**Robot that vacuums and mops in one pass**

**Who it is for**
- Households with hard floors, rugs and pets, who order online from our brand.
- Such robots come back because hair jams them, they get lost, or the parcel was dropped.

**Targets**
- 500,000 a year.
- Passes under furniture 105 mm off the floor. Its body is at most 390 mm across.
- At most 4 kg with no water in it.
- Runs 1.8 hours on a charge at an average draw of 25 W, from a 14.4 V battery.
- 2300 Pa of suction.
- Holds at least 350 ml of dust and 200 ml of water.
- Travels at 0.25 m/s or more and crosses door sills up to 20 mm high.
- Sweeps at least 40 mm beyond its own body.
- Notices furniture at a push of no more than 5 N, from the front or the side.
- Finds its way in dark rooms and stays off stairs.
- Wets the floor only while it works, never while it stands.
- The owner clears hair and empties everything by hand, without tools.
- Survives a 0.8 m drop in its retail box.

**Must fit our dock**
- 20 V, 1 A, from two contacts that press up from below.
- They stand 80 mm apart, 44.5 mm behind the robot's foremost point and 10 mm above the floor. Each needs a landing 20 x 11 mm overall.
- The dock sends an infrared homing beam.

**Standards**
- IEC 60335-1 and 60335-2-2 for household vacuum cleaners.
- UN 38.3 for shipping the battery.

**Our shop and suppliers**
- Own assembly, test and packing lines. Suppliers for electronics, sheet metal, plastics, castings, machining, rubber, textiles, springs, plating, printing, motors and batteries.

The designer's answer:

**What the charge and the sill ask for**

Running 1.8 h at 25 W takes 45 Wh. One string of four 18650 cells of 3.2 Ah would give 14.4 V x 3.2 Ah = 46 Wh, too thin a margin. A second string would double the weight of 210 g, so I take one, with cells of 3.5 Ah: 14.4 V x 3.5 Ah = 50 Wh.

The sill sets the wheel torque. The robot weighs 3.6 kg, or about 38 N with water. With 3 N on the caster, each wheel carries about 17 N. On a 20 mm edge a 68 mm tyre has a lever of √(34² − 14²) = 31 mm, so it needs 0.53 N m.

**Turning almost in its own width, seeing in the dark**

A flat-fronted body cleans corners better. At the full 390 mm, though, its front corners lie 276 mm from the centre, so it needs 552 mm to turn. A round body turns almost in its own width. I make it 353 mm across (365 mm when turning, as the axle lies 6 mm behind the centre) and let side brushes do the edges. Their hubs sit 151 mm from the centre and they reach 76 mm, which is 51 mm past the rim.

A camera would keep the top flat, but it fails in the dark. A turning time-of-flight head works there. Its turret rises from the lid at 75 mm to 93.6 mm, within the limit. The head runs in one thin ball bearing and is driven by a round belt at 4.7 to 1. Coils bring it power, so no slip rings wear.

**Dust in the middle, water behind**

The dock's contacts fix the nose. Between their surrounds 53 mm is left, and the caster's 50 mm well fits there. The battery lies behind it, then the roller, the bin and the tank.

One rear drawer for dust and water would be simpler to empty. But a full tank already moves the centre of mass from an estimated 21 mm ahead of the axle to 11. Moving the bin (about 0.2 kg) 90 mm back would take another 5 mm. So the bin lifts out of the top, under a hinged lid, and only the tank pulls out behind. Three 2 mm steel plates over the caster still have to balance the water.

The bin's section of about 26 cm² over a width of 166 mm, less the recesses for its handle, gives 0.4 l. A collar in the tank's filler traps air above about 0.24 l.

**Wheels that reach down**

Fixed axles would leave the tyres hanging once the belly, 10 mm off the floor, rests on a sill. Each wheel therefore sits on an arm that swings 23 degrees and drops 27 mm. A tension spring, with 17 N as fitted and 9 N when the arm hangs, presses the tyre down with about 8 N and 3.5 N. A microswitch reports a hanging wheel.

The motor stalls at 15 mN m. Three spur stages give 57.5 to 1, and at 70% efficiency that is 0.60 N m against the 0.53 needed. At its rated load the wheel turns at 85 rpm, or 0.30 m/s. The small gears are acetal. The output gear is PA6, runs in a 10 x 19 x 5 ball bearing and drives the wheel by two flats.

**A roller that floats and comes out by hand**

A roller fixed to the chassis would ride high on tiles or dig into rugs. This one hangs in a carrier hinged 55 mm ahead of it, so it rises about 5 mm and sinks about 2. Felt skids carry it on hard floors. A soft silicone bellows joins it to the bin bay.

Its motor gives 50 mN m at stall and is limited to about half its stall current. Through 7.4 to 1 that leaves about 0.17 N m, against an estimated 0.05 in use.

Two sliding latches free the frame under the roller. The roller then lifts out, the side brushes pull off and so does the caster. A small brush with a hair hook lies under the lid.

**Air one way, water the other**

A bought 35 W blower makes the 2300 Pa. It draws through the bin's filters and blows through a closed duct to the left grille. A rubber flap shuts the bin's inlet when the air stops.

A wick would feed the mop without a pump, but it would go on wetting the floor at the dock. A small diaphragm pump with a check valve feeds three 0.8 mm jets instead. The pad is 4 mm thick in 3 mm of room, so its pile presses on the floor.

**A bumper that feels both sides**

Two steel leaves hold the bumper out. Each has a rate of about 0.26 N/mm and is preloaded by 4 mm. A switch trips after 1.1 mm of straight travel, at 2 x 0.26 x 5.1 = 2.7 N plus friction and the switches' own springs. The bumper's two posts rest in V-shaped windows, so a side knock also moves it back and presses the switch on that side. Its dark window passes infrared for the wall sensors and the dock's beam. Six sensors underneath look for stairs.

**Half a million sets of mouldings**

At this volume nearly every shell is injection moulded. PC-ABS serves for shells, arms and frames, in a V0 grade for the chassis and bottom cover round the battery. Bin and tank are smoked PC, so the owner sees the level.

Usual walls are 2.2 mm and wide plates 3 mm. The usual draft is 1 degree, on deep walls 0.6, and on edges where the mould halves shut 3.5. Many short faces are still drawn without any, which must be added. Most hooks get either a slide or a window beneath them for the core. The grille's openings are formed by slides in the rear wall's mould.

Leaves and charging plates are stamped, the caster's stem is cold headed, and gaskets and pads are die cut. Motors, blower, pump, cells, bearings, sensors and screws are bought.

**Leads, assembly and service**

The main board lies across the nose with its sockets on top. Some sockets have a spare way, so that a lead doesn't fit its neighbour. That of the Hall switches has five ways, since the carpet sensor's beside it has four. Leads have slack at the wheel arms and the carrier, and the key board's loop lets the deck lift 100 mm.

The chassis takes its sensors, ballast and caster first, then the wheel modules, side motors and roller module. Rear wall, blower, pump, main board and lidar follow. The deck closes the top, then come lid, panel and bumper. The battery then goes in from below, under a cover with eight screws, and side brushes and tank come last.

**Check against the brief**

- Size: met, 353 mm across the body (limit 390) and 93.6 mm high (limit 105).
- Mass: met, 3.4 kg as drawn and 3.6 kg with an allowance (limit 4).
- Running time: met with new cells, 14.4 x 3.5 / 25 = 2.0 h for 1.8. The charger goes to 16.8 V, since stopping at 16.5 would cost 5 to 10%. Once ageing has taken more than a tenth, the cells fall short, and at full suction the blower alone would empty the pack in 1.4 h. Whether aged cells must still last 1.8 h, in a larger pack, is to be asked of the buyer.
- Suction: 2300 Pa by the blower's rating. At the floor it is to be tested.
- Dust and water: met, about 0.4 l for 0.35 and 0.24 l for 0.2.
- Speed: met, 0.30 m/s for 0.25.
- Sills: missed for square 20 mm edges. The cover's front edge, about 13 mm up, and the bumper's strip, at 15.7 mm, strike them. The strip, 49 mm ahead of the caster's axle, also strikes bevels above about 18 degrees. Gentler ones are to be tested, since the torque margin is thin. The nose must become a ramp from above 20 mm, and the caster, of only 12 mm radius, must follow; both have to be worked out. On a square edge the tyres then need a grip of 31 / 14 = 2.2, more than plain rubber has, so their 1 mm blocks must become lugs that hook over it, still to be worked out.
- Sweeping: met, 51 mm for 40.
- Push: missed at the turret, which has no switch and meets furniture edges between 77 and 93 mm high. Its cap must give way and trip a switch below 5 N. It is now welded on, with a pin 0.6 mm above the spinning head, so its clearance must still be checked. The bumper is to be tested. From the front the leaves take 2.7 N; friction, the switches' springs and side knocks come on top.
- Dark rooms and stairs: to be tested.
- Wetting at rest: missed. The pump stops, but the damp pad still lies on the floor. A mat would help only at the dock, so the pad must lift whenever the robot stops. About 5 mm lies above its plate, but the plate's rim fills it, its pegs can rise only 0.5 mm and its clips 1 mm. All three must be redrawn, and the motor for the lift still needs a place. Whether the check valve stops the tank from siphoning is to be tested.
- Cleaning without tools: met for roller, side brushes, caster, bin and tank. Missed for the drive wheels, which are held by screws. They can't click off, since their seats are 9.5 mm deep and only 3 mm is free beside them. The bare arm would leave hair a gap of 7.6 mm into the hollow wheel. A guard ring moulded onto the arm reaches into the rim and leaves 0.6 mm; it is to be tested. If hair gets in, the wheel must be redrawn to pull off by hand.
- Dock: met for the places and the 20 x 11 mm outline. The plates' turned ends and hollow rear edge leave less of it flat, so contact is to be tested. So are charging and homing by the beam.
- Parcel drop, IEC 60335 and UN 38.3: to be tested. The retail box and its padding must first be designed.
- 500,000 a year: not shown; mould cavities and line times must be worked out.

Some weak spots stay open. The caster needs some grip to swivel, by estimate a friction of 0.18; if its acetal skids, it needs a rubber tread. The ballast adds about 0.24 kg. Several smaller moulds still have upright steps in their partings, which the toolmaker must lean.

**Sills, sofa edges and a wet pad**

The model that follows has no ramped nose with a caster to match, no lugs on the tyres, no turret cap that gives way and no lift for the pad. These have to be worked out before its release, and the drive wheels' guard rings have to be tested.

design.py (build123d, millimetres) builds the pieces and their assembly, and ends with product, the parts list, where each made piece names the folder of its shop programs. Its other words: bodies: what moves as one, the first standing still; joins: how the copies of a body hold; joints: a tree, each at 0 in the pose drawn; stops: copies that meet at the end of a range; couples: gears, screws, belts and cables; followers: pushed along until they touch; rolls: how it runs on the floor; springs: their two ends; cables: drawn only; order: each copy with the way it comes from, and how far; show: about six seconds of the product at work; along: threaded on before the wire is fixed; bends: pressed aside as the other moves; limbs: a latch, tab or flap that bends as part of its piece; yearly: how many are made in a year; spec: the ratings, loads, sizes and flows of such a product; aside: pushed off its place meanwhile; drives: what moves each axis. Part 1 of 5:

FILE: design.py
"""Round robot vacuum and mop with a lidar turret. The front is -y, the robot's left is +x, the origin lies on the floor under the body's centre."""
import math
from functools import cache

from build123d import *


# Mouldings and their screws
WALL, STOUT = 2.2, 3  # usual wall; wall of the wide plates
DRAFT, FINE, STEEP, SHUT = 1.0, 0.6, 1.5, 3.5  # usual draft; that of deep walls; that of hubs and wide bows; that of edges along which cavity and core shut
BIG, SMALL = 2.9, 2.2  # thread-forming screws
PILOT = {BIG: 2.3, SMALL: 1.7}
CLEAR = {BIG: 3.2, SMALL: 2.5}
BOSS = {BIG: 6.4, SMALL: 5}
PIN_HOLE, AXLE_HOLE, PIVOT_HOLE, PIVOT_BORE = 1.986, 2.98, 3.97, 4.1  # press fits for dowels of 2, 3 and 4, and the running fit for the last

# Levels and radii of the body
RADIUS, HEIGHT = 176.5, 93.6
UNDER, FLOOR, ROOF, DECK, LID, RIM = 10, 20, 32, 71.5, 75, 76.5  # underside, chassis floor, roof of the tank bay, deck top, lid top, rim top
KEEL_TOP, FLOOR_TOP, ROOF_TOP, DECK_UNDER, LID_UNDER, FLANGE_LOW = UNDER + STOUT, FLOOR + STOUT, ROOF + WALL, DECK - 3.5, LID - STOUT, DECK - WALL
REAR_R, FRONT_FLOOR_R, REAR_FLOOR_R, GAP = 176, 164, 173, 6.5  # GAP: between bumper and rear wall
TROUGH_R, CREST_R, PLATEAU_R, LEDGE = 163, 169.5, 147, 69
TOWERS, ROOF_TOWER, TOWER_TOP = [(80, -130), (155, 20), (112, 62)], (65.5, 116), 60  # deck screws
COVER_SCREWS, RETAINER_BOSS, COVER_SEAT = [(61.5, -130), (142, -54.5), (125, 51)], (89, -67), 14
WALL_LUGS = [(167.5, 15), (136.5, 98)]
BAND, REAR_CORNER, REAR_FOOT, MOUTH_LEAN = 63, 4, 2.9, 2.5  # the rear wall: its edge over the tank, its corner at the gap, its thickness at the foot, the lean of the tank's mouth
INNER_X, INNER_FRONT, INNER_REAR, INNER_JOINT = 168, -10, 5.4, 45  # the wall behind each gap, whose halves stand on the chassis and hang from the deck
VENT_FROM, VENT_TO, VENT_LOW, VENT_PITCH, VENT_HIGH, VENT_DEEP, VENTS = 6.5, 40.5, 30.5, 5.7, 2.8, 0.8, 7  # the grooves of a grille, between two bearings from +x
FIELD_FROM, FIELD_PITCH, FIELDS, FIELD_RIB = 7.3, 10.5, 3, 3  # bearings of the ribs that part its openings

# Bumper
BUMPER_FOOT, BUMPER_WALL, BUMPER_TRAVEL, FLANGE_R, BUFFER = 18, 3.6, 4, 152, 26
WINDOW_LOW, WINDOW_HIGH, WINDOW_END, WINDOW_CORNER, WINDOW_T, PILLAR, MULLION = 26, 63, 11, 5, 2.5, 45, 66  # the mullions stand beyond the sweep of the leaves' tips
STRIP_SCREW_R, STRIP_ANGLES, STRIP_LOW, STRIP_SEAT, WINDOW_BOSS = 170.1, (10, 37, 63, 83), 15.7, 17.1, 28.3
STRIP_HOLE, STRIP_BOSS, STRIP_SINK = 3.1, 5.4, 5  # the holes take up 0.9 of scatter between strip and window
PLAQUE_HALF, PLAQUE_R = 33, 156.5
GUIDE, GUIDE_W, GUIDE_TOP, BUMPER_FLOAT, SIDE_BUFFER = (70, -140), 7, 29, 2.7, 85.7  # the strip's square posts, set on edge; a knock from the side slides them that far aside and back
BUMP_SIZE, BUMP_PLUNGER, BUMP_EAR = (8, 7, 6.5), 4.2, 7.3  # the switch behind each post: its case, how far its plunger stands out, its screws
LEAF_X, LEAF_Y, LEAF_ROOT, LEAF_LONG, LEAF_BEND, LEAF_T, LEAF_W, LEAF_R = 4, -152, 16, 38.2, 18, 0.4, 6, 4

# Lid, panel, controls
LID_HALF, LID_CORNER, SEAM = 151.5, 160, -68
HINGE_X, HINGE_Y, HINGE_Z, HINGE_W, HINGE_PIN, HINGE_BOW, LID_OPEN = 92, -75.8, 68, 12, 2.5, (10.8, 15.6), 96
PANEL_CLIPS, PANEL_SEAT = [((112, -85), 0), ((-112, -85), 180), ((40, -132), -90), ((-40, -132), -90)], 64.7  # place and way of each barb
BUTTON, BUTTON_HALF, SLIDER, SLIDER_TRAVEL, RESET, NET_LIGHT = (-63, -91), 11, (-62, -31), 2, (-89, -31), (-90, -45)
KEY_BOARD_Z, KEY_SCREWS, BOARD_T = 60, [(-74, -81), (-75, -42)], 1.6
TOOL_HALF, TOOL_FRONT, TOOL_REAR, TOOL_FLOOR = 50, 110, 134, 63

# Turret and lidar
CAP_HALF, CAP_CORNER, CAP_LOW, RING_R, RING_LOW, RING_HIGH = 38.8, 40.5, 88, 36.5, 74.7, 89.5
TURRET_HOLE_HALF, TURRET_HOLE_CORNER, TURRET_X, TURRET_Y, TURRET_ROUND = 45, 47, 56, 50, 44
TURRET_SCREW, TURRET_SEAT = (38, 35), 67.5
LIDAR_Z, LIDAR_MOTOR, LIDAR_SCREWS, BELT_Z, BELT_D = 59.5, (51, -27), [(29, -30), (29, -3)], 65.5, 2  # from the turret's axis
TABLE_D, PULLEY_D, LIDAR_BEARING_Z, INDEX_R = 43, 7.5, 56.5, 17.5
LIDAR_BOARD_TOP, LIDAR_BOARD_SCREWS, COIL_HOLE, HEAD_SOCKET, BRIDGE_LOW = LIDAR_BEARING_Z - 1.1, [(14, 16), (-14, 16)], (0, 15), (-10.6, 10.6), 51

# Wheel modules; places in the arm are (y, z) from the axle, h runs outward from the arm's back
WHEEL_X, WHEEL_D, WHEEL_W, RIM_D, TREADS, TYRE_GAP = 115.5, 68, 20, 61, 20, 2.2
AXLE_Y, AXLE_Z, ARM_X, ARM_DROP = 6, WHEEL_D / 2, 126.2, 23  # the axle under load; a hanging wheel swings 3 forward
ARM_PIVOT, ARM_HOOK, ARM_SLOPE, ARM_BACK, ARM_RIM = (-69, -6.5), (-60, 27.5), 10.4, 2, 14
WHEEL_STAGES = [(0.5, 12, 48), (0.6, 12, 46), (0.8, 12, 45)]  # module, pinion, wheel: 57.5 to 1; the first mesh is spur, not helical
STAGE_H, SHIFT, GEAR_PIN = [(3.9, 6.6), (6.9, 9.8), (10.1, 13.8)], 0.3, 2
ARM_NOSE_R, ARM_HEEL_R, ARM_SCREWS = 13, 21, [(-30, -14), (16, 17.5), (-68, 15)]
ARM_EAR_ROOTS, HOOK_D, FINGER = [(-28, -8), (12, 13), (-61, 13)], 4.4, (-70.3, 29.3)
HOUSING_IN, HOUSING_OUT, HOUSING_FRONT, HOUSING_REAR, HOUSING_TOP = 102.5, 145, -74, 38, 64.2  # inside faces, y from the axle
HOUSING_SCREWS, SPRING_X, SPRING_POST, DROP_SWITCH = [(112, 44.5), (138, 44.5), (105, -81)], 132.7, 30, (142.1, -53.4, 61.8)  # y from the axle
LEAD_NOTCH, LEAD_Z = (-35, -25), 52  # where the leads enter a housing
DROP_SIZE, DROP_PLUNGER = (8.3, 6.5, 5.3), 2.2  # the switch's case, and how far its plunger stands out
SLOT_IN, SLOT_MID, SLOT_OUT, SLOT_FRONT, SLOT_REAR, ARM_SLOT_REAR = 103.5, 126.8, 144.5, -42.5, 42, 27

# Caster, side brushes, sensors
CASTER_Y, CASTER_WELL, CASTER_TRAIL, CASTER_D, CASTER_W, CASTER_ROOF, CASTER_TOP = -135, 50, 9.5, 24, 20, 31, 37.5
CASTER_CROWN, CASTER_WEB, CASTER_PIN, CASTER_PIN_L, SEAT_BARB = 1.8, 1.1, 3, 28, 0.22  # the roller's barrel and half its web; its axle, and the barb on each side of a seat
FORK_LOW, FORK_MOUTH, COLLAR_HALF, COLLAR_FRONT, COLLAR_REAR = 6.5, 12.8, 18, -5, 14.5  # from the swivel's axis
BRUSH, BRUSH_R, BRUSH_ARM_R, BRUSH_HUB, BRUSH_POSE, BRUSH_DOME_R = (121, -91), 76, 40, 30, {1: -39, -1: 222}, 43
SIDE_MOTOR_WAY, SIDE_MOTOR_OFF, SIDE_EARS = 223.5, 26, (-15, 43)
CLIFFS, CLIFF_L, CLIFF_W, CLIFF_EAR = [(159, -73), (159, -11), (163, 27)], 28, 8, 18  # radius and bearing from +x
CLIFF_NOSE, CLIFF_WAIST, CLIFF_LENS, CLIFF_FACE, CLIFF_SHOULDER = (25, 5.4), 3.2, (8.5, 3.6), 13.4, 15.6
CLIFF_WINDOW, CLIFF_TOOTH = (27, -3.1, 4.6), 2  # length, and inner and outer edge from the sensor's middle
CONTACT, CONTACT_L, CONTACT_W, CONTACT_T, CARPET, CARPET_D = (40, -132), 20, 11, 0.4, (-40, -117), 12
SURROUND, SURROUND_CORNERS, SURROUND_BAY_R, SURROUND_BAY = (27, 18), (4.5, 1.5), 10, 3.5  # round each contact: size, front and rear corners, radius and depth of its notch
WEIGHT_HALF, WEIGHT_FRONT, WEIGHT_REAR, WEIGHT_T, WEIGHTS, WEIGHT_SCREWS = 72, -146, -109, 2, 3, [(29, -120), (57, -119)]  # steel plates over the caster balance the full tank
WEIGHT_Z = CASTER_ROOF + WALL
BIN_MAGNET, MOP_MAGNET, MAGNET, HALL = (-55, 59.5), (-47.5, 97), (4, 2), (10, 6, 3)  # x, z and x, y; sizes of a magnet and of its sensor
WALL_SENSOR, SPEAKER_R, SPEAKER_WAY, SPEAKER_Z = (155, -4), 163, 165, 37

# Main roller and its carrier
ROLLER_X, ROLLER_Y, ROLLER_Z, ROLLER_D, TUBE_D, TUBE_WALL, TUBE_L, TWIST = -5, -31, 20, 40, 22, 2, 158, 60
ROOT_D, ROOTS, ROW_END, FLAP_WAYS, BRISTLE_WAYS = 2.4, 13, 68, (0, 120, 240), (60, 180, 300)  # a row's tufts
BAY_HALF, BAY_FRONT, BAY_REAR = 98, -57.5, 17  # the opening in the underside
CARRIER_PIVOT, CARRIER_LIFT, CARRIER_DROP, CARRIER_Z, CHAMBER_R = (-86, 23), 5.5, 2, 9, 21.5
CARRIER_IDLE, CARRIER_DRIVE, CARRIER_FRONT, CARRIER_REAR, CASE_RIM = -94.3, 79.5, -56, 15.5, 93.2
ROLLER_MOTOR, ROLLER_STAGES, ROLLER_H = (-65, 38), [(0.6, 14, 60), (0.7, 18, 31)], [(89.7, 92.8), (85.8, 89.3)]  # 7.4 to 1
CASE_SCREWS, FACET, THROAT_HALF, THROAT_LOW, THROAT_HIGH = [(-55, 54.5), (-17.5, 32)], 26, 31, 15, -1
SEAL_BORE, SEAL_NECK, SEAL_LIP, SEAL_LIP_T, SEAL_WALL = 0.3, 1.3, 2.1, 0.9, 0.8  # the bellows' ends, beyond the throat's outline, and its fold's wall across the throat
FRAME_Z, MOUTH_FRONT, MOUTH_REAR, WIRE_OFF, WIRE_LEG, FRAME_TABS, TAB_W = 3, -50.5, -17.7, 28.5, 19.3, (-60, 24), 14
LATCH_OFF, LATCH_Y, LATCH_L, LATCH_W, LATCH_TRAVEL, LATCH_BOSS, LATCH_HOOK, LATCH_BARB = 52, 1.5, 37, 13, 3, 11.5, 17.1, 1.5
HOLD_IN, HOLD_OUT, HOLD_FRONT, HOLD_TOP, HOLD_WALL, HOLD_NOTCH, FRAME_BREAK = -6, 8, -5, 6.9, 1.3, 18, 4  # a latch's finger hold, from its middle; the notch behind it; where the frame starts to rise
SKID_OFFS, SKID_Y, SKID_Z, SKID_SIZE, LIP_T, LIP_EDGE = (21, 77.5), -2, 1.5, (8, 6, 2), 1, 1.2  # the carrier sinks by its weight until the skids land, with the bristles bent 1 and the flaps 0.5
RETAINER_SCREW, RETAINER_PEG, LUG = -96, -102.5, (-49, -41)

# Bin, fan, battery, board
BIN_HALF, BIN_FRONT, BIN_REAR, SLOPE = 92.5, -12.5, 72.5, 35.4  # the bay's mouth; its sloping wall from the roller's axis
BOX_HALF, BOX_LOW, BOX_HIGH, BOX_FRONT, BOX_RIM, DOOR_BACK, BOX_WALL = 85, 13.6, 70.6, -11.5, 62, 70.6, 2  # holds 0.4 litres before the filters
HANDLE_Y, HANDLE_Z, HANDLE_BORE, DOOR_PIN = 18, 66.5, 3.2, (-88.2, 64.5)
HANDLE_PIN, DOOR_GAP, DOOR_SEAL_T = (HANDLE_Y, HANDLE_Z - 0.4), 0.95, 1.5
PORT, PORT_L, PORT_W, PORT_T, OUTLET_HALF, OUTLET_LOW = (70, 37), 37, 26, 1.5, 33, 17
BIN_CATCH = (85.8, 12, 55)  # the finger's face and middle, and the top of the bin's rib
FAN_Y, FAN_Z, FAN_EAR, PLENUM_HALF, DUCT_Y, DUCT_Z, DUCT_START = 111, 33, 42.8, 38, 89, 44.9, 38
DUCT_WALL, DUCT_R, FOAM_X, FOAM_AT = 1.5, 172.9, 120, (89.9, 48.45)  # the duct ends on this radius, at the grille
WELL_HALF, WELL_FRONT, WELL_REAR, WELL_TOP, PACK_PLUG, PACK_PAD = 35.5, -104, -64.5, 51.3, -12, 1.2  # battery
BOARD_Z, BOARD_SCREWS = 42, [(69, -91), (17, -141)]

# Tank and mop
TANK_HALF, TANK_FRONT, TANK_R, TANK_JOINT, TANK_LOW, TANK_TOP, TANK_WALL = 124.2, 76.6, 175.4, 20.3, 31.5, 62.4, WALL
NOTCH_HALF, NOTCH_R, WING_X, WING_Y = 58, 151.6, 72, 108
FILLER, TAP, NOZZLE = (96, 120), (-96, 44), (-48, 82)  # TAP is x, z
CATCH_HALF, CATCH_Y, CATCH_FLOOR, CATCH_TRAVEL, CATCH_SCREW, CATCH_SPRINGS = 21, 165, 34, 3.5, (27, 165), [(16.3, 2.4), (-16.3, 2.4)]
MOP_HALF, MOP_FRONT, HEM_HALF, HEM_FRONT, MOP_R, PAD_T, MOP_Z, CLIP, DRIP_Y, DRIP_PITCH = 130, 74, 93, 57, 171.5, 4, 3, (118, 86), 69, 60
MOP_PEG, MOP_PEG_D, MOP_PEG_TOP = (80, 135), 4, 13  # two pegs keep the plate from shifting fore and aft
HEM_W, TAPE_T, RAIL_W, RAIL_T, RAIL_SEAT, DRIP_D = 8, 0.6, 4, 1.6, 0.4, 0.8  # the water's channel under the chassis, its cover and its three jets

SIDES = (1, -1)


# ---- Sketches and features ----
def polar(r, angle, x=0, y=0):
    return x + r * math.cos(math.radians(angle)), y + r * math.sin(math.radians(angle))


def bearing(a, b):
    return math.degrees(math.atan2(b[1] - a[1], b[0] - a[0]))


def both(points):
    return [(side * x, y) for x, y in points for side in SIDES]


def lean(height, draft=FINE):
    return height * math.tan(math.radians(draft))


def rect(x0, x1, y0, y1, r=0):
    with BuildSketch() as s:
        with Locations(((x0 + x1) / 2, (y0 + y1) / 2)):
            RectangleRounded(abs(x1 - x0), abs(y1 - y0), r) if r else Rectangle(abs(x1 - x0), abs(y1 - y0))
    return s.sketch


def oblong(at, length, width, r=0, angle=0):
    return Pos(*at) * Rot(0, 0, angle) * rect(-length / 2, length / 2, -width / 2, width / 2, r)


def disc(d, *places):
    with BuildSketch() as s:
        with Locations(*(places or [(0, 0)])):
            Circle(d / 2)
    return s.sketch


def oval(at, half_x, half_y):
    with BuildSketch() as s:
        with Locations(at):
            Ellipse(half_x, half_y)
    return s.sketch


def slot(at, length, width, angle=0):
    with BuildSketch() as s:
        with Locations(at):
            SlotOverall(length, width, rotation=angle)
    return s.sketch


def poly(*points):
    turn = sum(a[0] * b[1] - a[1] * b[0] for a, b in zip(points, points[1:] + points[:1]))
    with BuildSketch() as s:
        Polygon(*(points if turn > 0 else points[::-1]), align=None)
    return s.sketch


def sector(r0, r1, start, end):
    mid = (start + end) / 2
    with BuildSketch() as s:
        with BuildLine():
            ThreePointArc(polar(r1, start), polar(r1, mid), polar(r1, end))
            Line(polar(r1, end), polar(r0, end))
            ThreePointArc(polar(r0, end), polar(r0, mid), polar(r0, start))
            Line(polar(r0, start), polar(r1, start))
        make_face()
    return s.sketch


def lobes(*circles):
    """The outline of a belt laid anticlockwise round circles (x, y, r)."""
    ways = [math.degrees(math.atan2(b[1] - a[1], b[0] - a[0]) - math.acos((a[2] - b[2]) / math.dist(a[:2], b[:2]))) for a, b in zip(circles, circles[1:] + circles[:1])]
    with BuildSketch() as s:
        with BuildLine():
            for k, (x, y, r) in enumerate(circles):
                nx, ny, nr = circles[(k + 1) % len(circles)]
                ThreePointArc(polar(r, ways[k - 1], x, y), polar(r, ways[k - 1] + (ways[k] - ways[k - 1]) % 360 / 2, x, y), polar(r, ways[k], x, y))
                Line(polar(r, ways[k], x, y), polar(nr, ways[k], nx, ny))
        make_face()
    return s.sketch


def squircle(half, corner, at=(0, 0)):
    """The rounded square of lid, turret and button, in eight tangent arcs: half across its sides, corner across its corners."""
    small = 0.66 * half
    c = (corner - small) / math.sqrt(2)
    big = (c * c + (c - half) ** 2 - small * small) / (2 * (half - c - small))
    meet = math.degrees(math.atan2(c, c + big - half))
    with BuildSketch() as s:
        with BuildLine():
            for turn in range(0, 360, 90):
                side, next_side = polar(half - big, turn, *at), polar(half - big, turn + 90, *at)
                ThreePointArc(polar(big, turn - meet, *side), polar(half, turn, *at), polar(big, turn + meet, *side))
                ThreePointArc(polar(big, turn + meet, *side), polar(corner, turn + 45, *at), polar(big, turn + 90 - meet, *next_side))
        make_face()
    return s.sketch


def teeth(module, count, shift=0, phase=0):
    """Involute teeth, 20 degrees, thinned for moulding's backlash; one stands at phase."""
    pitch, pressure = module * count / 2, math.radians(20)
    base, tip, root = pitch * math.cos(pressure), pitch + module * (0.95 + shift), pitch - module * (1.25 - shift)
    involute = lambda r: math.tan(a := math.acos(min(base / r, 1))) - a
    half = lambda r: math.degrees(module * (math.pi / 2 + 2 * shift * math.tan(pressure) - 0.08) / (2 * pitch) + involute(pitch) - involute(r))
    radii, points = (root, (max(root, base) + tip) / 2, tip), []
    for k in range(count):
        points.append([polar(r, phase + 360 * k / count + way * half(r)) for way in (-1, 1) for r in radii[::-way]])
    edges = []
    for tooth, following in zip(points, points[1:] + points[:1]):
        edges += [Edge.make_three_point_arc(*tooth[:3]), Edge.make_line(tooth[2], tooth[3]), Edge.make_three_point_arc(*tooth[3:]), Edge.make_line(tooth[5], following[0])]
    return Sketch([Face(Wire(edges))])


def rounded(sketch, r, where=lambda corner: True):
    return Sketch([sketch.face().fillet_2d(r, [corner for corner in sketch.vertices() if where(corner)])])


def bow(chord, rise):
    """The radius of an arc."""
    return chord * chord / (8 * rise) + rise / 2


def twin(sketch):
    """A sketch and its mirror image on the robot's other side."""
    return sketch + Sketch(sketch.mirror(Plane.YZ).faces())


def prism(sketch, start, end, draft=DRAFT, on=Plane.XY):
    """A sketch drawn at start and extruded to end; its sides lean in by draft on the way."""
    way, solids = on.z_dir * math.copysign(1, end - start), []
    for face in sketch.faces():
        solid = Solid.extrude(on.offset(start).location * face, way * abs(end - start))
        sides = [f for f in solid.faces() if abs(f.normal_at().dot(way)) < 0.5]
        solids.append(solid.draft(sides, Plane(on.offset(start).origin, z_dir=way), draft) if draft else solid)
    return Part(solids)


def turned(profile, at=(0, 0), on=Plane.XY):
    """A profile, as a sketch or as its corners (r, z), revolved about the normal of on."""
    section = poly(*profile) if isinstance(profile, list) else profile
    return on.location * Pos(*at) * Rot(0, 0, 97) * Solid.revolve((Plane.XZ * section).face(), 360, Axis.Z)


def pad(sketch, start, end, draft=DRAFT, on=Plane.XY):
    add(prism(sketch, start, end, draft, on).solids())


def pocket(sketch, start, end, draft=DRAFT, on=Plane.XY):
    add(prism(sketch, start, end, draft, on).solids(), mode=Mode.SUBTRACT)


def bore(sketch, start, end, on=Plane.XY):
    pocket(sketch, start, end, 0, on)


def block(sketch, start, end, on=Plane.XY):
    pad(sketch, start, end, 0, on)


def remove(*shapes):
    add([solid for shape in shapes for solid in shape.solids()], mode=Mode.SUBTRACT)


def bosses(screw, places, root, top, hole_to, on=Plane.XY, mouth=None):
    """Bosses for thread-forming screws. Each pilot has a lead-in at its mouth, which is at the top unless the screw comes from behind."""
    mouth = top if mouth is None else mouth
    way, r = math.copysign(1, mouth - hole_to), PILOT[screw] / 2 + 0.04
    pad(disc(BOSS[screw], *places), root, top, FINE, on)
    pilot = [(0, hole_to), (r - lean(abs(mouth - hole_to), 0.8), hole_to), (r, mouth - way * 0.4), (r + 0.5, mouth + way * 0.1), (0, mouth + way * 0.1)]
    remove(*[turned(pilot, at, on) for at in places])


def handed(shape):
    return Part(shape.mirror(Plane.YZ).solids())


def facing(angle, r=0, z=0):
    """An upright plane that looks outward at that bearing; its x is level, its y is up."""
    return Plane((*polar(r, angle), z), x_dir=(*polar(1, angle + 90), 0), z_dir=(*polar(1, angle), 0))


SIDEWAYS = Plane.YZ  # sketch in (y, z), extrude along x
LENGTHWAYS = Plane((0, 0, 0), x_dir=(1, 0, 0), z_dir=(0, -1, 0))  # sketch in (x, z), extrude along -y
THROAT = Plane((0, ROLLER_Y, ROLLER_Z), x_dir=(1, 0, 0), z_dir=(0, 1, 1))  # square to the air's way from roller to bin; its y runs down the slope
STRIP_SCREWS = both([polar(STRIP_SCREW_R, angle - 90) for angle in STRIP_ANGLES])
DECK_SCREWS = both(TOWERS + [ROOF_TOWER])
TURRET_SCREWS = [(x, way * y) for x, y in both([TURRET_SCREW]) for way in SIDES]
CLIFF_PLACES = [(polar(r, a if side > 0 else 180 - a), (a + way * 90) if side > 0 else 180 - (a + way * 90)) for (r, a), way in zip(CLIFFS, (-1, -1, 1)) for side in SIDES]
CLIFF_SCREWS = [polar(CLIFF_EAR, angle, *at) for at, angle in CLIFF_PLACES]
SIDE_SCREWS = both([polar(reach, SIDE_MOTOR_WAY, *BRUSH) for reach in SIDE_EARS])
BUMP = polar(1.9, 45, *polar(GUIDE_W / 2 + BUMP_PLUNGER, 135, *GUIDE))  # the face of the left switch, which looks 45 degrees outward
BUMP_SCREWS = both([polar(way * BUMP_EAR, 45, *polar(BUMP_SIZE[1] / 2, 135, *BUMP)) for way in SIDES])
DRIPS = [(k * DRIP_PITCH, DRIP_Y) for k in (-1, 0, 1)]
DROP_X, DROP_Y, DROP_Z = DROP_SWITCH[0], AXLE_Y + DROP_SWITCH[1], DROP_SWITCH[2]
PUMP = (TAP[0], NOZZLE[1])
PUMP_SCREWS = [(PUMP[0] + reach, PUMP[1] + 12) for reach in (12, 30)]


def throat(grow=0):
    return rect(-THROAT_HALF - grow, THROAT_HALF + grow, THROAT_HIGH - grow, THROAT_LOW + grow, 5 + grow)


def bumper_r(z):
    return RADIUS - lean(z - BUMPER_FOOT)


def ahead_of_gap(back):
    """All that lies in front of the slanted gap between bumper and deck, which is moved back by that much."""
    return poly((-200, -200), (200, -200), (200, back + 10.8), (140, back - 16.2), (-140, back - 16.2), (-200, back + 10.8))


def rear_plan(inset):
    """The body behind the gaps, with its two round corners."""
    return rounded(disc(2 * (REAR_R - inset)) - ahead_of_gap(GAP + 1.1 * inset), max(REAR_CORNER - inset, 1), lambda corner: abs(corner.X) > 160)


def inner_walls(reach=WALL):
    return twin(rect(INNER_X - reach, INNER_X, INNER_FRONT, INNER_REAR, 0.6))


# ---- Skin ----
def window_outline(grow=0):
    return rect(-200, -WINDOW_END + grow, WINDOW_LOW - grow, WINDOW_HIGH + grow, WINDOW_CORNER + grow)


def bumper_layer(outer, inner):
    """A ring between two depths under the bumper's face at the window's foot; it thins upward."""
    behind = lambda z: bumper_r(WINDOW_LOW) - inner + lean(z - WINDOW_LOW)
    return turned([(bumper_r(20) - outer, 20), (bumper_r(66) - outer, 66), (behind(66), 66), (behind(20), 20)])


def window_openings():
    opening = prism(window_outline(-2), -180, 180, 0, SIDEWAYS) & bumper_layer(0.5, 5.5)
    pillars = [prism(rect(-3, 3, 0, 80), 160, 180, 0, facing(side * PILLAR - 90)) for side in SIDES]
    return opening - pillars - prism(twin(rect(MULLION - 3, MULLION + 3, 0, 80)), 150, 170, DRAFT, LENGTHWAYS)  # the middle stays open for the dock's beam


@cache
def make_bumper():
    inside = lambda z: (bumper_r(z) - BUMPER_WALL, z)
    with BuildPart() as bumper:
        add(turned([(RADIUS - 0.6, BUMPER_FOOT), (RADIUS, BUMPER_FOOT + 0.6), (bumper_r(66.5), 66.5), (173.9, 68.3), (173.8, 73.8), (172.6, RIM), (CREST_R, RIM), (TROUGH_R, DECK), (FLANGE_R, DECK), (FLANGE_R, FLANGE_LOW),
                    (TROUGH_R + 0.8, FLANGE_LOW), (CREST_R + 0.3, RIM - 2.4), (171.2, RIM - 2.4), (171.4, 67), inside(65.5), inside(BUMPER_FOOT)]))
        plaque = rect(-PLAQUE_HALF, PLAQUE_HALF, -180, -140) & disc(2 * 171.5) - disc(2 * PLAQUE_R)
        plaque = plaque.face().fillet_2d(2.5, plaque.vertices())
        pad(plaque, DECK - 0.1, RIM + 0.3, 8)
        add(turned([(TROUGH_R + 1, FLANGE_LOW + 0.6), (172, FLANGE_LOW + 0.6), (172, RIM - 1.9), (CREST_R + 0.1, RIM - 1.9)]) & prism(rect(-PLAQUE_HALF, PLAQUE_HALF, -180, -140), RIM, LEDGE))
        pocket(rect(-PLAQUE_HALF + 2.6, PLAQUE_HALF - 2.6, -180, -140) & disc(2 * 170.5) - disc(2 * (PLAQUE_R + 2.6)), FLANGE_LOW - 0.1, RIM - 2.2, 3)
        add(prism(ahead_of_gap(0.6) & rect(-200, 200, -200, 0), BUMPER_FOOT, 80, FINE), mode=Mode.INTERSECT)
        remove(prism(window_outline(0.1), -180, 180, 0, SIDEWAYS) & bumper_layer(-1, WINDOW_T))  # seat of the window
        remove(window_openings())
    return bumper.part


def window_lugs():
    """For the strip's screws."""
    lug = lambda angle: disc(4.8, polar(STRIP_SCREW_R, angle)) + oblong(polar(STRIP_SCREW_R + 2.6, angle), 4.8, 2, 0, angle)
    return Sketch([lug(bearing((0, 0), at)).face() for at in STRIP_SCREWS])


@cache
def make_bumper_window():
    with BuildPart() as window:
        add(bumper_layer(0, WINDOW_T) & prism(window_outline(), -180, 180, 0, SIDEWAYS))
        pad(window_lugs(), WINDOW_BOSS, WINDOW_BOSS + 6.5)
        pocket(disc(PILOT[SMALL] + 0.15, *STRIP_SCREWS), WINDOW_BOSS, WINDOW_BOSS + 7, 0.7)
    return window.part


@cache
def make_bumper_strip():
    with BuildPart() as strip:
        tongues = rect(GUIDE[0] - 5, GUIDE[0] + 5, GUIDE[1] - 17, GUIDE[1]) + oblong(GUIDE, GUIDE_W, GUIDE_W, 0.5, 45) + rect(161, 171, -11, -3)
        block((disc(2 * 174.6) - disc(2 * 168.2) + twin(tongues) + disc(STRIP_SINK + 1.8, *STRIP_SCREWS)) & disc(2 * 174.6) & rect(-180, 180, -180, -1), STRIP_LOW, BUMPER_FOOT)
        pad(disc(STRIP_BOSS, *STRIP_SCREWS), BUMPER_FOOT, WINDOW_BOSS, FINE)
        pad(twin(oblong(GUIDE, GUIDE_W, GUIDE_W, 0.5, 45)), BUMPER_FOOT, GUIDE_TOP, FINE)
        pocket(twin(oblong(GUIDE, GUIDE_W - 3.4, GUIDE_W - 3.4, 0.5, 45)), STRIP_LOW, GUIDE_TOP - 2, FINE)
        block(twin(oblong((GUIDE[0], GUIDE[1] - 7.5), 9, 2) + rect(161.5, 163.5, -10, -4)), BUMPER_FOOT, FLOOR - 0.2)  # runners under the chassis
        pocket(disc(STRIP_HOLE, *STRIP_SCREWS), STRIP_SEAT, WINDOW_BOSS, -FINE)
        bore(disc(STRIP_SINK, *STRIP_SCREWS), STRIP_LOW, STRIP_SEAT)
    return strip.part


def outside(z, depth=0):
    return REAR_R - lean(z - FLOOR) - depth, z


def vents(side, through=0.1):
    """A flank's grille: seven grooves, of which the five middle ones are open in three fields."""
    rows, along = [VENT_LOW + k * VENT_PITCH for k in range(VENTS)], lambda angle: polar(REAR_R, angle)[1]
    start, end, rib = along(VENT_FROM), along(VENT_TO), math.degrees(FIELD_RIB / 2 / REAR_R)
    grooves = Sketch([slot(((start + end) / 2, z), end - start, VENT_HIGH).face() for z in rows])
    ribs = [FIELD_FROM + k * FIELD_PITCH for k in range(FIELDS + 1)]
    fields = Sketch([rect(along(a + rib), along(b - rib), z - VENT_HIGH / 2, z + VENT_HIGH / 2).face() for a, b in zip(ribs, ribs[1:]) for z in rows[1:-1]])
    beyond = lambda foot, top: turned([foot, top, (180, DECK), (180, FLOOR)])
    across = lambda sketch: prism(sketch, side * 120, side * 179, 0, SIDEWAYS)
    return (across(grooves) & beyond(outside(FLOOR, VENT_DEEP), outside(DECK, VENT_DEEP)),
            across(fields) & beyond(outside(FLOOR, REAR_FOOT + through), outside(DECK, REAR_FOOT + through - 2 * lean(DECK - FLOOR))))


def tank_mouth(grow=0):
    rails = prism(rect(-TANK_HALF - 3.4 - grow, TANK_HALF + 3.4 + grow, 112, 200), FLOOR - 1, TANK_JOINT + 2.3 + grow, 0)
    return prism(rect(-TANK_HALF - 0.4 - grow, TANK_HALF + 0.4 + grow, 104, 200), BAND + grow, FLOOR - 1, -MOUTH_LEAN), rails


BAND_RIB, BAND_RIB_LOW = [(-10.5, 173.7), (-4.5, 170.6), (4.5, 170.6), (10.5, 173.7), (0, 174.6)], DECK - 1.9  # carries the gate, clear of the deck
BAND_SCREWS = both([polar(170.8, 85)])  # they pass the tank latch's pull from the rear wall to the deck


def under_lugs(grow=0):
    """The wall is eased under each lug, for the core that forms the lug's underside."""
    return Sketch([oblong(polar(168.6, bearing((0, 0), at)), 10 + 2 * grow, 8 + 2 * grow, 0, bearing((0, 0), at)).face() for at in both(WALL_LUGS)])


@cache
def plain_rear_wall():
    """At each gap it turns inward, up to the inner wall."""
    with BuildPart() as wall:
        pad(rear_plan(0) - rear_plan(REAR_FOOT) - rect(-INNER_X - 0.1, INNER_X + 0.1, -50, 30), FLOOR, DECK, FINE)
        remove(*tank_mouth())
        for at in both(WALL_LUGS):
            angle = math.degrees(math.atan2(at[1], at[0]))
            pad(oblong(polar(171.8, angle), 4.6, 2, 0, angle), FLOOR_TOP, FLOOR_TOP + 8.5)
        pocket(under_lugs(), FLOOR, FLOOR_TOP, 3)
        bosses(BIG, both(WALL_LUGS), FLOOR_TOP, FLOOR_TOP + 9, FLOOR_TOP + 9.1, mouth=FLOOR_TOP)
        pad(Sketch([lobes((x, y, 3.9), (x, y + 4, 3.9)).face() for x, y in BAND_SCREWS]) & disc(2 * 174.6), BAND, BAND + 4, FINE)
        pad(poly(*BAND_RIB), BAND_RIB_LOW, DECK, FINE)
        bore(disc(4.6, *BAND_SCREWS), BAND, BAND + 2)
        bore(disc(CLEAR[SMALL], *BAND_SCREWS), BAND, BAND + 4)
    return wall.part


@cache
def make_rear_wall():
    with BuildPart() as wall:
        add(plain_rear_wall())
        for side in SIDES:
            for cut in vents(side):
                remove(cut)
    return wall.part


def turret_plate(grow=0):
    return rect(-TURRET_X - grow, TURRET_X + grow, -TURRET_Y - grow, TURRET_Y + grow, TURRET_ROUND + grow)


def at_clips(sketch):
    return Sketch([(Pos(*at) * Rot(0, 0, way) * sketch).face() for at, way in PANEL_CLIPS])


def hinge_cradles(grow=0):
    """Under the deck, for the hinge pins."""
    return prism(twin(oblong((HINGE_X, HINGE_Y), 28.4 + 2 * grow, 7.4 + 2 * grow)), DECK_UNDER + 0.2, HINGE_Z - 3.2 - grow, SHUT)


@cache
def make_deck():
    edge = REAR_R - lean(DECK - FLOOR)
    with BuildPart() as deck:
        add(turned([(0, DECK), (TROUGH_R, DECK), (CREST_R, RIM), (173.3, RIM), (edge - 0.2, RIM - 2), (edge - 0.2, DECK), (edge - 2.6, DECK), (edge - 2.8, RIM - 2.3), (CREST_R + 0.4, RIM - 2.3), (TROUGH_R + 0.8, DECK_UNDER), (0, DECK_UNDER)]))
        pad((ahead_of_gap(GAP + WALL) & disc(2 * 163.5)) - disc(2 * (PLATEAU_R - WALL)), DECK_UNDER + 0.1, LEDGE - WALL, 0)  # the bumper's flange slides on this ledge
        under_rim = turned([(TROUGH_R - 1, DECK_UNDER), (INNER_X - 0.2, DECK_UNDER), (INNER_X - 0.1, DECK), (edge - 1, DECK), (edge - 1.2, RIM - 2), (CREST_R + 0.2, RIM - 1), (TROUGH_R - 1, DECK - 1)])
        add((under_rim & prism(ahead_of_gap(GAP + 4.4) - ahead_of_gap(GAP - 2), RIM, DECK_UNDER - 1)).solids())  # closes the rim's hollow at each gap
        block(inner_walls(8), LEDGE - WALL, LEDGE)
        pad(inner_walls(), LEDGE - WALL, INNER_JOINT + 0.1, FINE)
        front = rect(-200, 200, -200, GAP + 8) - rear_plan(0.4)
        pocket(front - disc(2 * PLATEAU_R), LEDGE, RIM + 1, -FINE)
        pad(rect(-TOOL_HALF - WALL, TOOL_HALF + WALL, TOOL_FRONT - WALL, TOOL_REAR + WALL, 4), DECK_UNDER, TOOL_FLOOR - WALL)
        pocket(rect(-TOOL_HALF, TOOL_HALF, TOOL_FRONT, TOOL_REAR, 2), DECK, TOOL_FLOOR)
        pocket(rect(-26, 26, 146, 161, 6), DECK + 0.1, DECK - 1, 60)  # finger dish under the lid's rear edge
        bore(rect(-BIN_HALF, BIN_HALF, BIN_FRONT, BIN_REAR, 1.5) + twin(oblong((BIN_HALF + 1, HANDLE_Y - 6), 8, 8, 1)), DECK_UNDER, DECK)
        bore(Pos(0, SEAM) * (turret_plate(0.3) + oblong((0, -TURRET_Y), 8, 2.4, 0.8)), DECK_UNDER, DECK)  # with room for the plate's gate
        add(hinge_cradles().solids())
        pocket(twin(rect(HINGE_X - HINGE_W / 2 - 0.4, HINGE_X + HINGE_W / 2 + 0.4, HINGE_Y - 4.5, HINGE_Y + 23)), DECK, HINGE_Z - 4, FINE)
        pocket(twin(oblong((HINGE_X, HINGE_Y), 24.6, HINGE_PIN + 0.2)), DECK, HINGE_Z - HINGE_PIN / 2 - 0.03, FINE)
        for r, span in ((160.5, 60), (150, 52), (127, 21)):  # ribs behind the bumper
            pad(sector(r - 1.3, r + 1.3, -90 - span, span - 90), DECK_UNDER, 61.5)
        pad(Sketch([oblong(polar((r + 160) / 2, side * off - 90), 160 - r, 2.4, 0, side * off - 90).face() for r, off in ((127, 4), (127, 11), (132, 24), (134, 40), (134, 48)) for side in SIDES]), DECK_UNDER, 61.7)
        pad(at_clips(rect(-4, 2.8, -4.7, 4.7, 1)), DECK_UNDER, PANEL_SEAT)
        pocket(at_clips(rect(-1.9, 0.68, -2.65, 2.65)), DECK, PANEL_SEAT - 0.1, FINE)
        pad(twin(disc(3, (DROP_X, DROP_Y + DROP_SIZE[1] / 2))), DECK_UNDER, DROP_Z + DROP_SIZE[2] / 2 + 0.1)  # keep the drop switches and the tank's coupling in their seats
        pad(oblong((TAP[0], WING_Y - 2), 7, 2.2), DECK_UNDER, TAP[1] + 4, FINE)
        arch = lambda grow: rect(HOUSING_IN - grow, HOUSING_OUT + grow, AXLE_Y + HOUSING_FRONT - grow, AXLE_Y + HOUSING_REAR + grow, 1 + grow)
        pad(twin(arch(2.1) - arch(0)), DECK_UNDER, HOUSING_TOP + 0.05)  # closes each wheel housing, down to its leads
        pad(twin(rect(HOUSING_IN - 1.9, HOUSING_IN - 0.2, AXLE_Y + LEAD_NOTCH[0] + 0.3, AXLE_Y + LEAD_NOTCH[1] - 0.3)), HOUSING_TOP + 0.05, LEAD_Z + 4, FINE)
        bore(twin(oblong((DROP_X, DROP_Y + DROP_SIZE[1] / 2), DROP_SIZE[0] + 0.6, DROP_SIZE[1] + 0.6)), HOUSING_TOP, DROP_Z + DROP_SIZE[2] / 2 + 0.1)
        for side in SIDES:  # room over the tyres
            bore(disc(WHEEL_D + 2 * TYRE_GAP, (AXLE_Y, AXLE_Z)), side * (WHEEL_X - WHEEL_W / 2 - 2), side * (WHEEL_X + WHEEL_W / 2 + 2), SIDEWAYS)
        switches = rect(RESET[0] - 8, SLIDER[0] + 15, SLIDER[1] - 8, SLIDER[1] + 8, 3)
        bore(switches - Pos(0, SEAM) * turret_plate(2), DECK, DECK - 1.5)
        bore(oblong((SLIDER[0] - SLIDER_TRAVEL / 2, SLIDER[1]), 6 + SLIDER_TRAVEL, 6.4) + disc(4, RESET) + disc(2, NET_LIGHT) + oblong(BUTTON, 9, 30), 60, DECK)
        bore(rect(-79, -60, -64, -43, 1) - rect(-78, -61, -63, -44, 0.5), DECK, DECK - 0.3)
        bosses(SMALL, BAND_SCREWS, RIM - 2, BAND + 4, RIM - 3)
        bosses(BIG, DECK_SCREWS, DECK_UNDER, TOWER_TOP, DECK_UNDER - 0.1)
        bosses(SMALL, KEY_SCREWS, DECK_UNDER, KEY_BOARD_Z + BOARD_T, DECK_UNDER - 0.5)
    return deck.part


def top_plate():
    """Lid and front panel as one plate, before the seam parts them."""
    with BuildPart() as plate:
        block(squircle(LID_HALF, LID_CORNER), LID_UNDER, LID)
        chamfer(plate.faces().sort_by(Axis.Z)[-1].edges(), 0.6)
        bore(squircle(TURRET_HOLE_HALF, TURRET_HOLE_CORNER, (0, SEAM)), LID_UNDER, LID)
    return plate.part


def hinge_arm():
    """The left one, about its pin, which runs along x. Just past open, its spoke bears under the panel and the lid's edge on top; 14 N at the lid's end tips the robot, at 60% of the arm's yield."""
    top, (inner, outer) = LID_UNDER - HINGE_Z, HINGE_BOW
    web = (inner + outer) / 2
    profile = sector(inner, outer, -90, 0) + poly((inner, 0), (outer, 0), (22, top - 1), (22, top + 1), (inner, top + 1)) + poly((-1.5, 0), (-1.1, -outer), (0, -outer), (2.9, -inner), (2.9, 0)) + disc(6)
    grooves = (rect(0, 30, -20, 0) - disc(2 * web) & sector(1, 30, -70, 0)) + rect(web, 30, 0, top + 2)
    with BuildPart() as arm:
        pad(profile, -HINGE_W / 2 - 0.1, HINGE_W / 2 + 0.1, FINE, SIDEWAYS)
        add(prism(rect(-HINGE_W / 2, HINGE_W / 2, -30, 30), top + 1, -20, FINE), mode=Mode.INTERSECT)
        for x in (-3.4, 0, 3.4):
            remove(prism(grooves, -9, 9, 0, SIDEWAYS) & prism(rect(x - 1.05, x + 1.05, -30, 40), -20, top + 2, FINE))
        bore(disc(HINGE_PIN - 0.02), -HINGE_W, HINGE_W, SIDEWAYS)
    return arm.part

@cache
def make_lid():
    """One moulding with its two ribbed hinge arms."""
    arm = Pos(HINGE_X, HINGE_Y, HINGE_Z) * hinge_arm()
    with BuildPart() as lid:
        add(top_plate())
        bore(poly((-200, 60), (SEAM + 2.4, 60), (SEAM + 2.4, LID_UNDER), (SEAM + 0.15, LID - 0.5), (SEAM + 0.15, 80), (-200, 80)), -200, 200, SIDEWAYS)  # bevel that swings over the panel
        block(twin(oblong((95, 105), 8, 1.5, 0.5, -45)), LID_UNDER, DECK)  # feet
        add([arm, handed(arm)])
    return lid.part


@cache
def make_front_panel():
    with BuildPart() as panel:
        add(top_plate())
        bore(poly((200, 60), (SEAM - 0.15, 60), (SEAM - 0.15, LID - 0.5), (SEAM - 1.15, LID + 0.5), (200, LID + 0.5)), -200, 200, SIDEWAYS)  # the chamfer clears the lid as it starts to rise
        bore(squircle(BUTTON_HALF + 0.3, BUTTON_HALF + 0.9, BUTTON), LID_UNDER, LID)
        pad(at_clips(rect(-0.8, 0.6, -2.5, 2.5)), LID_UNDER, PANEL_SEAT - 2, FINE)
        block(at_clips(rect(-5, -3.5, -4, 4, 0.5)), LID_UNDER, DECK)  # feet
        barb = prism(Pos(0, PANEL_SEAT) * poly((0, 0), (0.45, 0), (1.25, -0.45), (1.25, -0.7), (0.45, -1.95), (0, -1.95)), -2.3, 2.3, 0, LENGTHWAYS)  # lets go when the panel is prised up
        add([Pos(*at) * Rot(0, 0, way) * barb for at, way in PANEL_CLIPS])
        keepers = [oblong((side * HINGE_X + way * 9.5, HINGE_Y), 4.5, 1.8) for side in SIDES for way in SIDES]
        pad(Sketch([k.face() for k in keepers]), LID_UNDER, HINGE_Z + HINGE_PIN / 2 + 0.05)  # keep the hinge pins down
    return panel.part


@cache
def make_start_button():
    with BuildPart() as button:
        block(squircle(BUTTON_HALF, BUTTON_HALF + 0.6), LID_UNDER, LID)
        chamfer(button.faces().sort_by(Axis.Z)[-1].edges(), 0.5)
        block(squircle(BUTTON_HALF, BUTTON_HALF + 0.6) & (rect(-3.5, 3.5, -13.5, 13.5) - rect(-4, 4, -8.5, 8.5)), LID_UNDER - 0.4, LID_UNDER)
        block(rect(-3.5, 3.5, -13.5, 13.5, 1) - rect(-4, 4, -8.5, 8.5), LID_UNDER - 1.8, LID_UNDER - 0.4)  # ears, 0.4 clear of the panel so that the switch is never held pressed
        pad(disc(5.6), LID_UNDER, KEY_BOARD_Z + BOARD_T + 5)
        bore(disc(3.46), 60, KEY_BOARD_Z + BOARD_T + 9.5)  # grips the switch's stem
    return button.part


@cache
def make_power_slider():
    with BuildPart() as slider:
        block(rect(-11, 11, -7, 7, 2), DECK - 1.4, DECK - 0.2)
        block(rect(-1, 1, -6, 6, 0.5), DECK - 0.2, DECK + 0.15)
        pad(rect(-3, 3, -3, 3, 0.5), DECK - 1.4, KEY_BOARD_Z + BOARD_T + 4.8, FINE)
        bore(rect(-0.98, 0.98, -0.98, 0.98), 60, DECK - 1.5)  # grips the switch's lever
    return slider.part


@cache
def make_turret_base():
    with BuildPart() as base:
        block(turret_plate(), DECK_UNDER, DECK)
        add(turned([(0, DECK - 1), (44.5, DECK - 1), (44.5, DECK), (41.5, DECK + 0.9), (39.4, DECK + 2.4), (38.3, RING_LOW + 0.8), (0, RING_LOW + 0.8)]))
        remove(turned([(0, 60), (42.8, 60), (42.6, FLANGE_LOW), (38.4, DECK - 0.6), (36.6, DECK + 1.1), (RING_R - 2.4, DECK + 1.3), (RING_R - 2.4, RING_LOW), (RING_R + 0.05, RING_LOW), (RING_R + 0.05, 80), (0, 80)]))
        block(disc(7.6, *TURRET_SCREWS), DECK_UNDER, TURRET_SEAT)
        bore(disc(4.8, *TURRET_SCREWS), TURRET_SEAT + 2, DECK + 1)
        bore(disc(CLEAR[SMALL], *TURRET_SCREWS), 60, DECK)
    return base.part


@cache
def make_turret_ring():
    slope = lean(RING_HIGH - RING_LOW)
    with BuildPart() as ring:
        add(turned([(RING_R - 1.8, RING_LOW), (RING_R, RING_LOW), (RING_R - slope, RING_HIGH), (RING_R - 1.8 - slope, RING_HIGH)]))
    return ring.part


@cache
def make_turret_cap():
    with BuildPart() as cap:
        block(squircle(CAP_HALF, CAP_CORNER), CAP_LOW, CAP_LOW + 2)
        pad(squircle(CAP_HALF, CAP_CORNER), CAP_LOW + 2, HEIGHT - 0.3, 28)
        block(squircle(CAP_HALF - 2.6, CAP_CORNER - 2.6), HEIGHT - 0.3, HEIGHT)
        remove(turned([(0, 80), (RING_R, 80), (RING_R - 0.1, RING_HIGH), (RING_R - 1.8, RING_HIGH), (RING_R - 2.6, HEIGHT - WALL), (0, HEIGHT - WALL)]))
        pad(disc(2.2), HEIGHT - WALL, TABLE_TOP + HEAD_HIGH + 0.6)  # keeps the rotor in its bearing when the robot is turned over
    return cap.part


@cache
def make_cleaning_tool():
    with BuildPart() as tool:
        pad(rect(-30, 48, -10.5, 10.5, 2.5), 0, 6.5)
        pocket(rect(-24, 34, -8.5, 8.5, 1), 0, 4.5)
        pocket(rect(36, 46, -8.5, 8.5, 1), 0, 4.5)
        bore(slot((-18, 0), 10, 2.4, 90), 0, 7)
        pocket(poly((38, -11.5), (41, -11.5), (45, 4), (43, 4)), 7, -0.5, -DRAFT)  # hair hook
        bore(rect(-31, -26, -8, 8), -1, 3)  # seat of the brush
    return tool.part


def wheel_slots():
    return twin(rect(SLOT_IN, SLOT_MID, SLOT_FRONT + 3, SLOT_REAR) + rect(SLOT_MID - 1.5, SLOT_OUT, SLOT_FRONT, ARM_SLOT_REAR))


def keel_plan(grow):
    return rect(-BIN_HALF - 2.2 - grow, BIN_HALF + 2.2 + grow, BAY_REAR + 1 - grow, BIN_REAR + 2.2 + 6 * grow)


def cliff_window(r, toothed):
    """About a sensor's middle, with y outward. Its inner wall is bevelled, and a tooth may stand in the sensor's waist."""
    (length, inner, outer), low = CLIFF_WINDOW, UNDER + (r - CLIFFS[0][0]) * COVER_RISE
    opening = rounded(rect(-length / 2, length / 2, inner, outer), 2, lambda corner: corner.Y > 0)
    if toothed:
        opening = rounded(opening - slot((0, outer), outer, CLIFF_TOOTH, 90), 1, lambda corner: abs(corner.X) < CLIFF_TOOTH and corner.Y > outer - 0.1)
    half = [(length / 2 + 1, 3), (length / 2 + 1, inner - 1), (length / 2 - 4, inner - 3.2)]
    return prism(opening, 0, 19, 0) + prism(poly(*half, *[(-x, y) for x, y in half[::-1]]), low, low + 4.4, 38)


def contact_outlines(grow):
    (length, width), (front, rear) = SURROUND, SURROUND_CORNERS
    plan = rounded(oblong((0, 0), length + 2 * grow, width + 2 * grow), front + grow, lambda corner: corner.Y < 0)
    plan -= disc(2 * (SURROUND_BAY_R - grow), (0, width / 2 - SURROUND_BAY + SURROUND_BAY_R))
    return twin(Pos(*CONTACT) * rounded(plan, max(rear + grow, 0.5), lambda corner: corner.Y > width / 2 + grow - 0.01))


COVER_RAMP, COVER_RISE = 148, 0.16  # from this radius the underside rises toward the rim, and thins


@cache
def make_bottom_cover():
    ramp, rise = COVER_RAMP, COVER_RISE
    dish = lambda up: turned([(0, UNDER + up), (ramp, UNDER + up), (180, UNDER + up * 0.55 + (180 - ramp) * rise), (180, 30), (0, 30)])
    dome = lambda up, at: turned([(0, 8 + up), (BRUSH_HUB / 2 + 3, 8 + up), (30, 8.4 + up), (BRUSH_DOME_R - 0.6, UNDER - 0.9 + up), (BRUSH_DOME_R, UNDER + 0.2 + up), (BRUSH_DOME_R + 4, 14 + up), (0, 14 + up)], at)
    front_r, rear_inset = 166, REAR_R - REAR_FLOOR_R
    screws = both(COVER_SCREWS + [RETAINER_BOSS])
    with BuildPart() as cover:
        add(dish(0))
        add([dome(0, at) & turned([(0, 0), (ramp + 3, 0), (ramp + 3, 7.5), (front_r + 1, UNDER + 3.6), (front_r + 1, 30), (0, 30)]) for at in both([BRUSH])])
        remove(dish(STOUT))
        fence = rear_plan(rear_inset) - rear_plan(rear_inset + WALL) - rect(1.5 - front_r, front_r - 1.5, -50, 30)
        add(prism(fence + twin(rect(TANK_HALF + 0.15, TANK_HALF + 2.8, TANK_FRONT - 0.6, 116)), UNDER, FLOOR, FINE) & dish(1))  # closes the rear flanks and guides the tank
        block(twin(rect(TANK_HALF + 0.4, TANK_HALF + 2.6, TANK_FRONT, 114)), FLOOR, TANK_JOINT)  # the tank's rails lie on these
        plan = disc(2 * front_r) + rear_plan(rear_inset - 0.5) - rect(-BAY_HALF, BAY_HALF, BAY_FRONT, BAY_REAR + 1) - keel_plan(0.3) - rect(-TANK_HALF - 0.15, TANK_HALF + 0.15, TANK_FRONT - 0.6, 200)
        add(prism(plan, 0, 30, 0), mode=Mode.INTERSECT)
        remove(*[turned([(0, 0), (BRUSH_HUB / 2 + 1, 0), (BRUSH_HUB / 2 + 1, 11), (29, 11.5), (BRUSH_DOME_R - 2, 13.2), (BRUSH_DOME_R - 2, 16), (0, 16)], at) & (dish(1.9) + prism(disc(2 * ramp) + disc(BRUSH_HUB + 2, at), 0, 15, 0)) for at in both([BRUSH])])
        block(twin(poly((39, -61), (80, -61), (80, -124), (66, -122), (52, -107), (39, -107))), KEEL_TOP, COVER_SEAT - 0.1)  # bears on the chassis ribs over a sill
        add(prism(disc(9.4, *screws), 7, COVER_SEAT, DRAFT) & dish(1))
        pocket(disc(6.2, *screws), 7, COVER_SEAT - 1.6)
        bore(rect(-BAY_HALF - 3.6, -BAY_HALF, LUG[0] - 1.5, LUG[1] + 0.5), KEEL_TOP, KEEL_TOP - lean(LUG[1] - CARRIER_PIVOT[0], CARRIER_DROP))  # lets the carrier's lug sink
        remove(*[Rot(0, 0, side * (angle + 90) + 180) * Pos(0, r) * cliff_window(r, angle < 0) for r, angle in CLIFFS for side in SIDES])
        bore(wheel_slots() + contact_outlines(0.3) + disc(CLEAR[BIG], *screws) + disc(CASTER_WELL, (0, CASTER_Y)) + disc(CARPET_D + 0.6, CARPET) + disc(4, (-110, 51.5), (-110, 62)), 0, 30)
    return cover.part


def across_throat(depth):
    """All that lies under a plane square to the throat, that far from the roller's axis."""
    return prism(rect(-300, 300, -300, 300), depth, depth - 300, 0, THROAT)


def tank_notch(grow):
    return rect(-NOTCH_HALF - grow, NOTCH_HALF + grow, 60, 200) & disc(2 * (NOTCH_R + grow))


def tank_step(grow, bulge=0):
    """Over this the tank is low; behind it, it rises to the deck."""
    return (disc(2 * (NOTCH_R + grow + bulge)) & rect(-WING_X - grow, WING_X + grow, 60, 200)) + rect(-140, 140, 60, WING_Y + grow)


def arm_stop_y():
    """Where the dropped arm's lower edge lands on the chassis floor."""
    swing = lambda p: polar(math.dist(p, ARM_PIVOT), math.degrees(math.atan2(p[1] - ARM_PIVOT[1], p[0] - ARM_PIVOT[0])) - ARM_DROP, ARM_PIVOT[0], ARM_PIVOT[1] + AXLE_Z)
    (ny, nz), (hy, hz) = swing(ARM_AXES[0]), swing(ARM_AXES[-1])
    oy, oz = polar(1, math.degrees(math.atan2(hz - nz, hy - ny) - math.acos((ARM_NOSE_R - ARM_HEEL_R) / math.dist((ny, nz), (hy, hz)))))
    return ny + (ARM_NOSE_R - (FLOOR_TOP - nz) * oz) / oy - 0.1


def centres(stages):
    return [module * (pinion + wheel) / 2 for module, pinion, wheel in stages]


ARM_AXES = [polar(sum(centres(WHEEL_STAGES)[k:]), 180 - ARM_SLOPE) for k in range(4)]  # motor, two gears, axle
PIVOT_POCKETS = [(CARRIER_DRIVE + 2.5, 93), (CARRIER_IDLE + 0.4, -83)]


def water_rail(grow):
    """The channel from the pump's hose to the three jets."""
    width = RAIL_W + 2 * grow
    return slot((0, DRIP_Y), 2 * DRIP_PITCH + width, width) + slot((NOZZLE[0], (NOZZLE[1] + DRIP_Y) / 2), NOZZLE[1] - DRIP_Y + width, width, 90)


def guide_window():
    """A post rests in its point, and may leave it straight back or along either flank."""
    tip, aside = GUIDE_W / math.sqrt(2), BUMPER_FLOAT + 0.3
    flank = [(tip + aside, aside), (aside, tip + aside)]
    return Pos(*GUIDE) * poly((0, -tip), *flank, (0, tip + BUMPER_TRAVEL + 0.6), *[(-x, y) for x, y in flank[::-1]])


def at_bin_catches(profile, grow=0):
    """A profile (x, z) from the face of each spring finger and the top of the bin's rib, as wide as the finger, which tapers."""
    x, y, z = BIN_CATCH
    tip, foot = 3.5 + grow, 3.5 + grow + lean(z + 4.6 - FLOOR, SHUT)
    taper = prism(poly((y - foot, FLOOR), (y + foot, FLOOR), (y + tip, z + 4.6), (y - tip, z + 4.6)), -100, 100, 0, SIDEWAYS)
    return prism(twin(Pos(x, z) * poly(*profile)), 0, -2 * y, 0, LENGTHWAYS) & taper


def under_barbs(grow=0):
    """The way of the core up to each finger's barb."""
    foot = FLOOR - BIN_CATCH[2]
    return at_bin_catches([(-1.1 - grow - lean(1.3 - foot, SHUT), foot), (1.2, foot), (1.2, 1.3), (-1.1 - grow, 1.3)], grow - 0.1)


def plug_way(grow=0):
    """The battery's plug comes up through the top front edge of the well."""
    return prism(rect(PACK_PLUG - 13 - grow, PACK_PLUG + 13 + grow, WELL_FRONT - 4, WELL_FRONT + 9 + grow, 1.5), WELL_TOP + WALL + 0.1, BOARD_Z + 2 - grow, SHUT)


def sensor_cradle():
    return rect(BIN_MAGNET[0] - HALL[0] / 2 - 1.6, BIN_MAGNET[0] + HALL[0] / 2 + 1.6, BIN_FRONT - HALL[2] - 3.6, BIN_FRONT - 1)


SIDE_WALL, SIDE_WALL_END, CRADLE_LOW = TANK_HALF + 3.6, 113.3, BIN_MAGNET[1] - HALL[1] / 2 - 1.6  # the tank bay's walls; the underside of the sensor's cradle
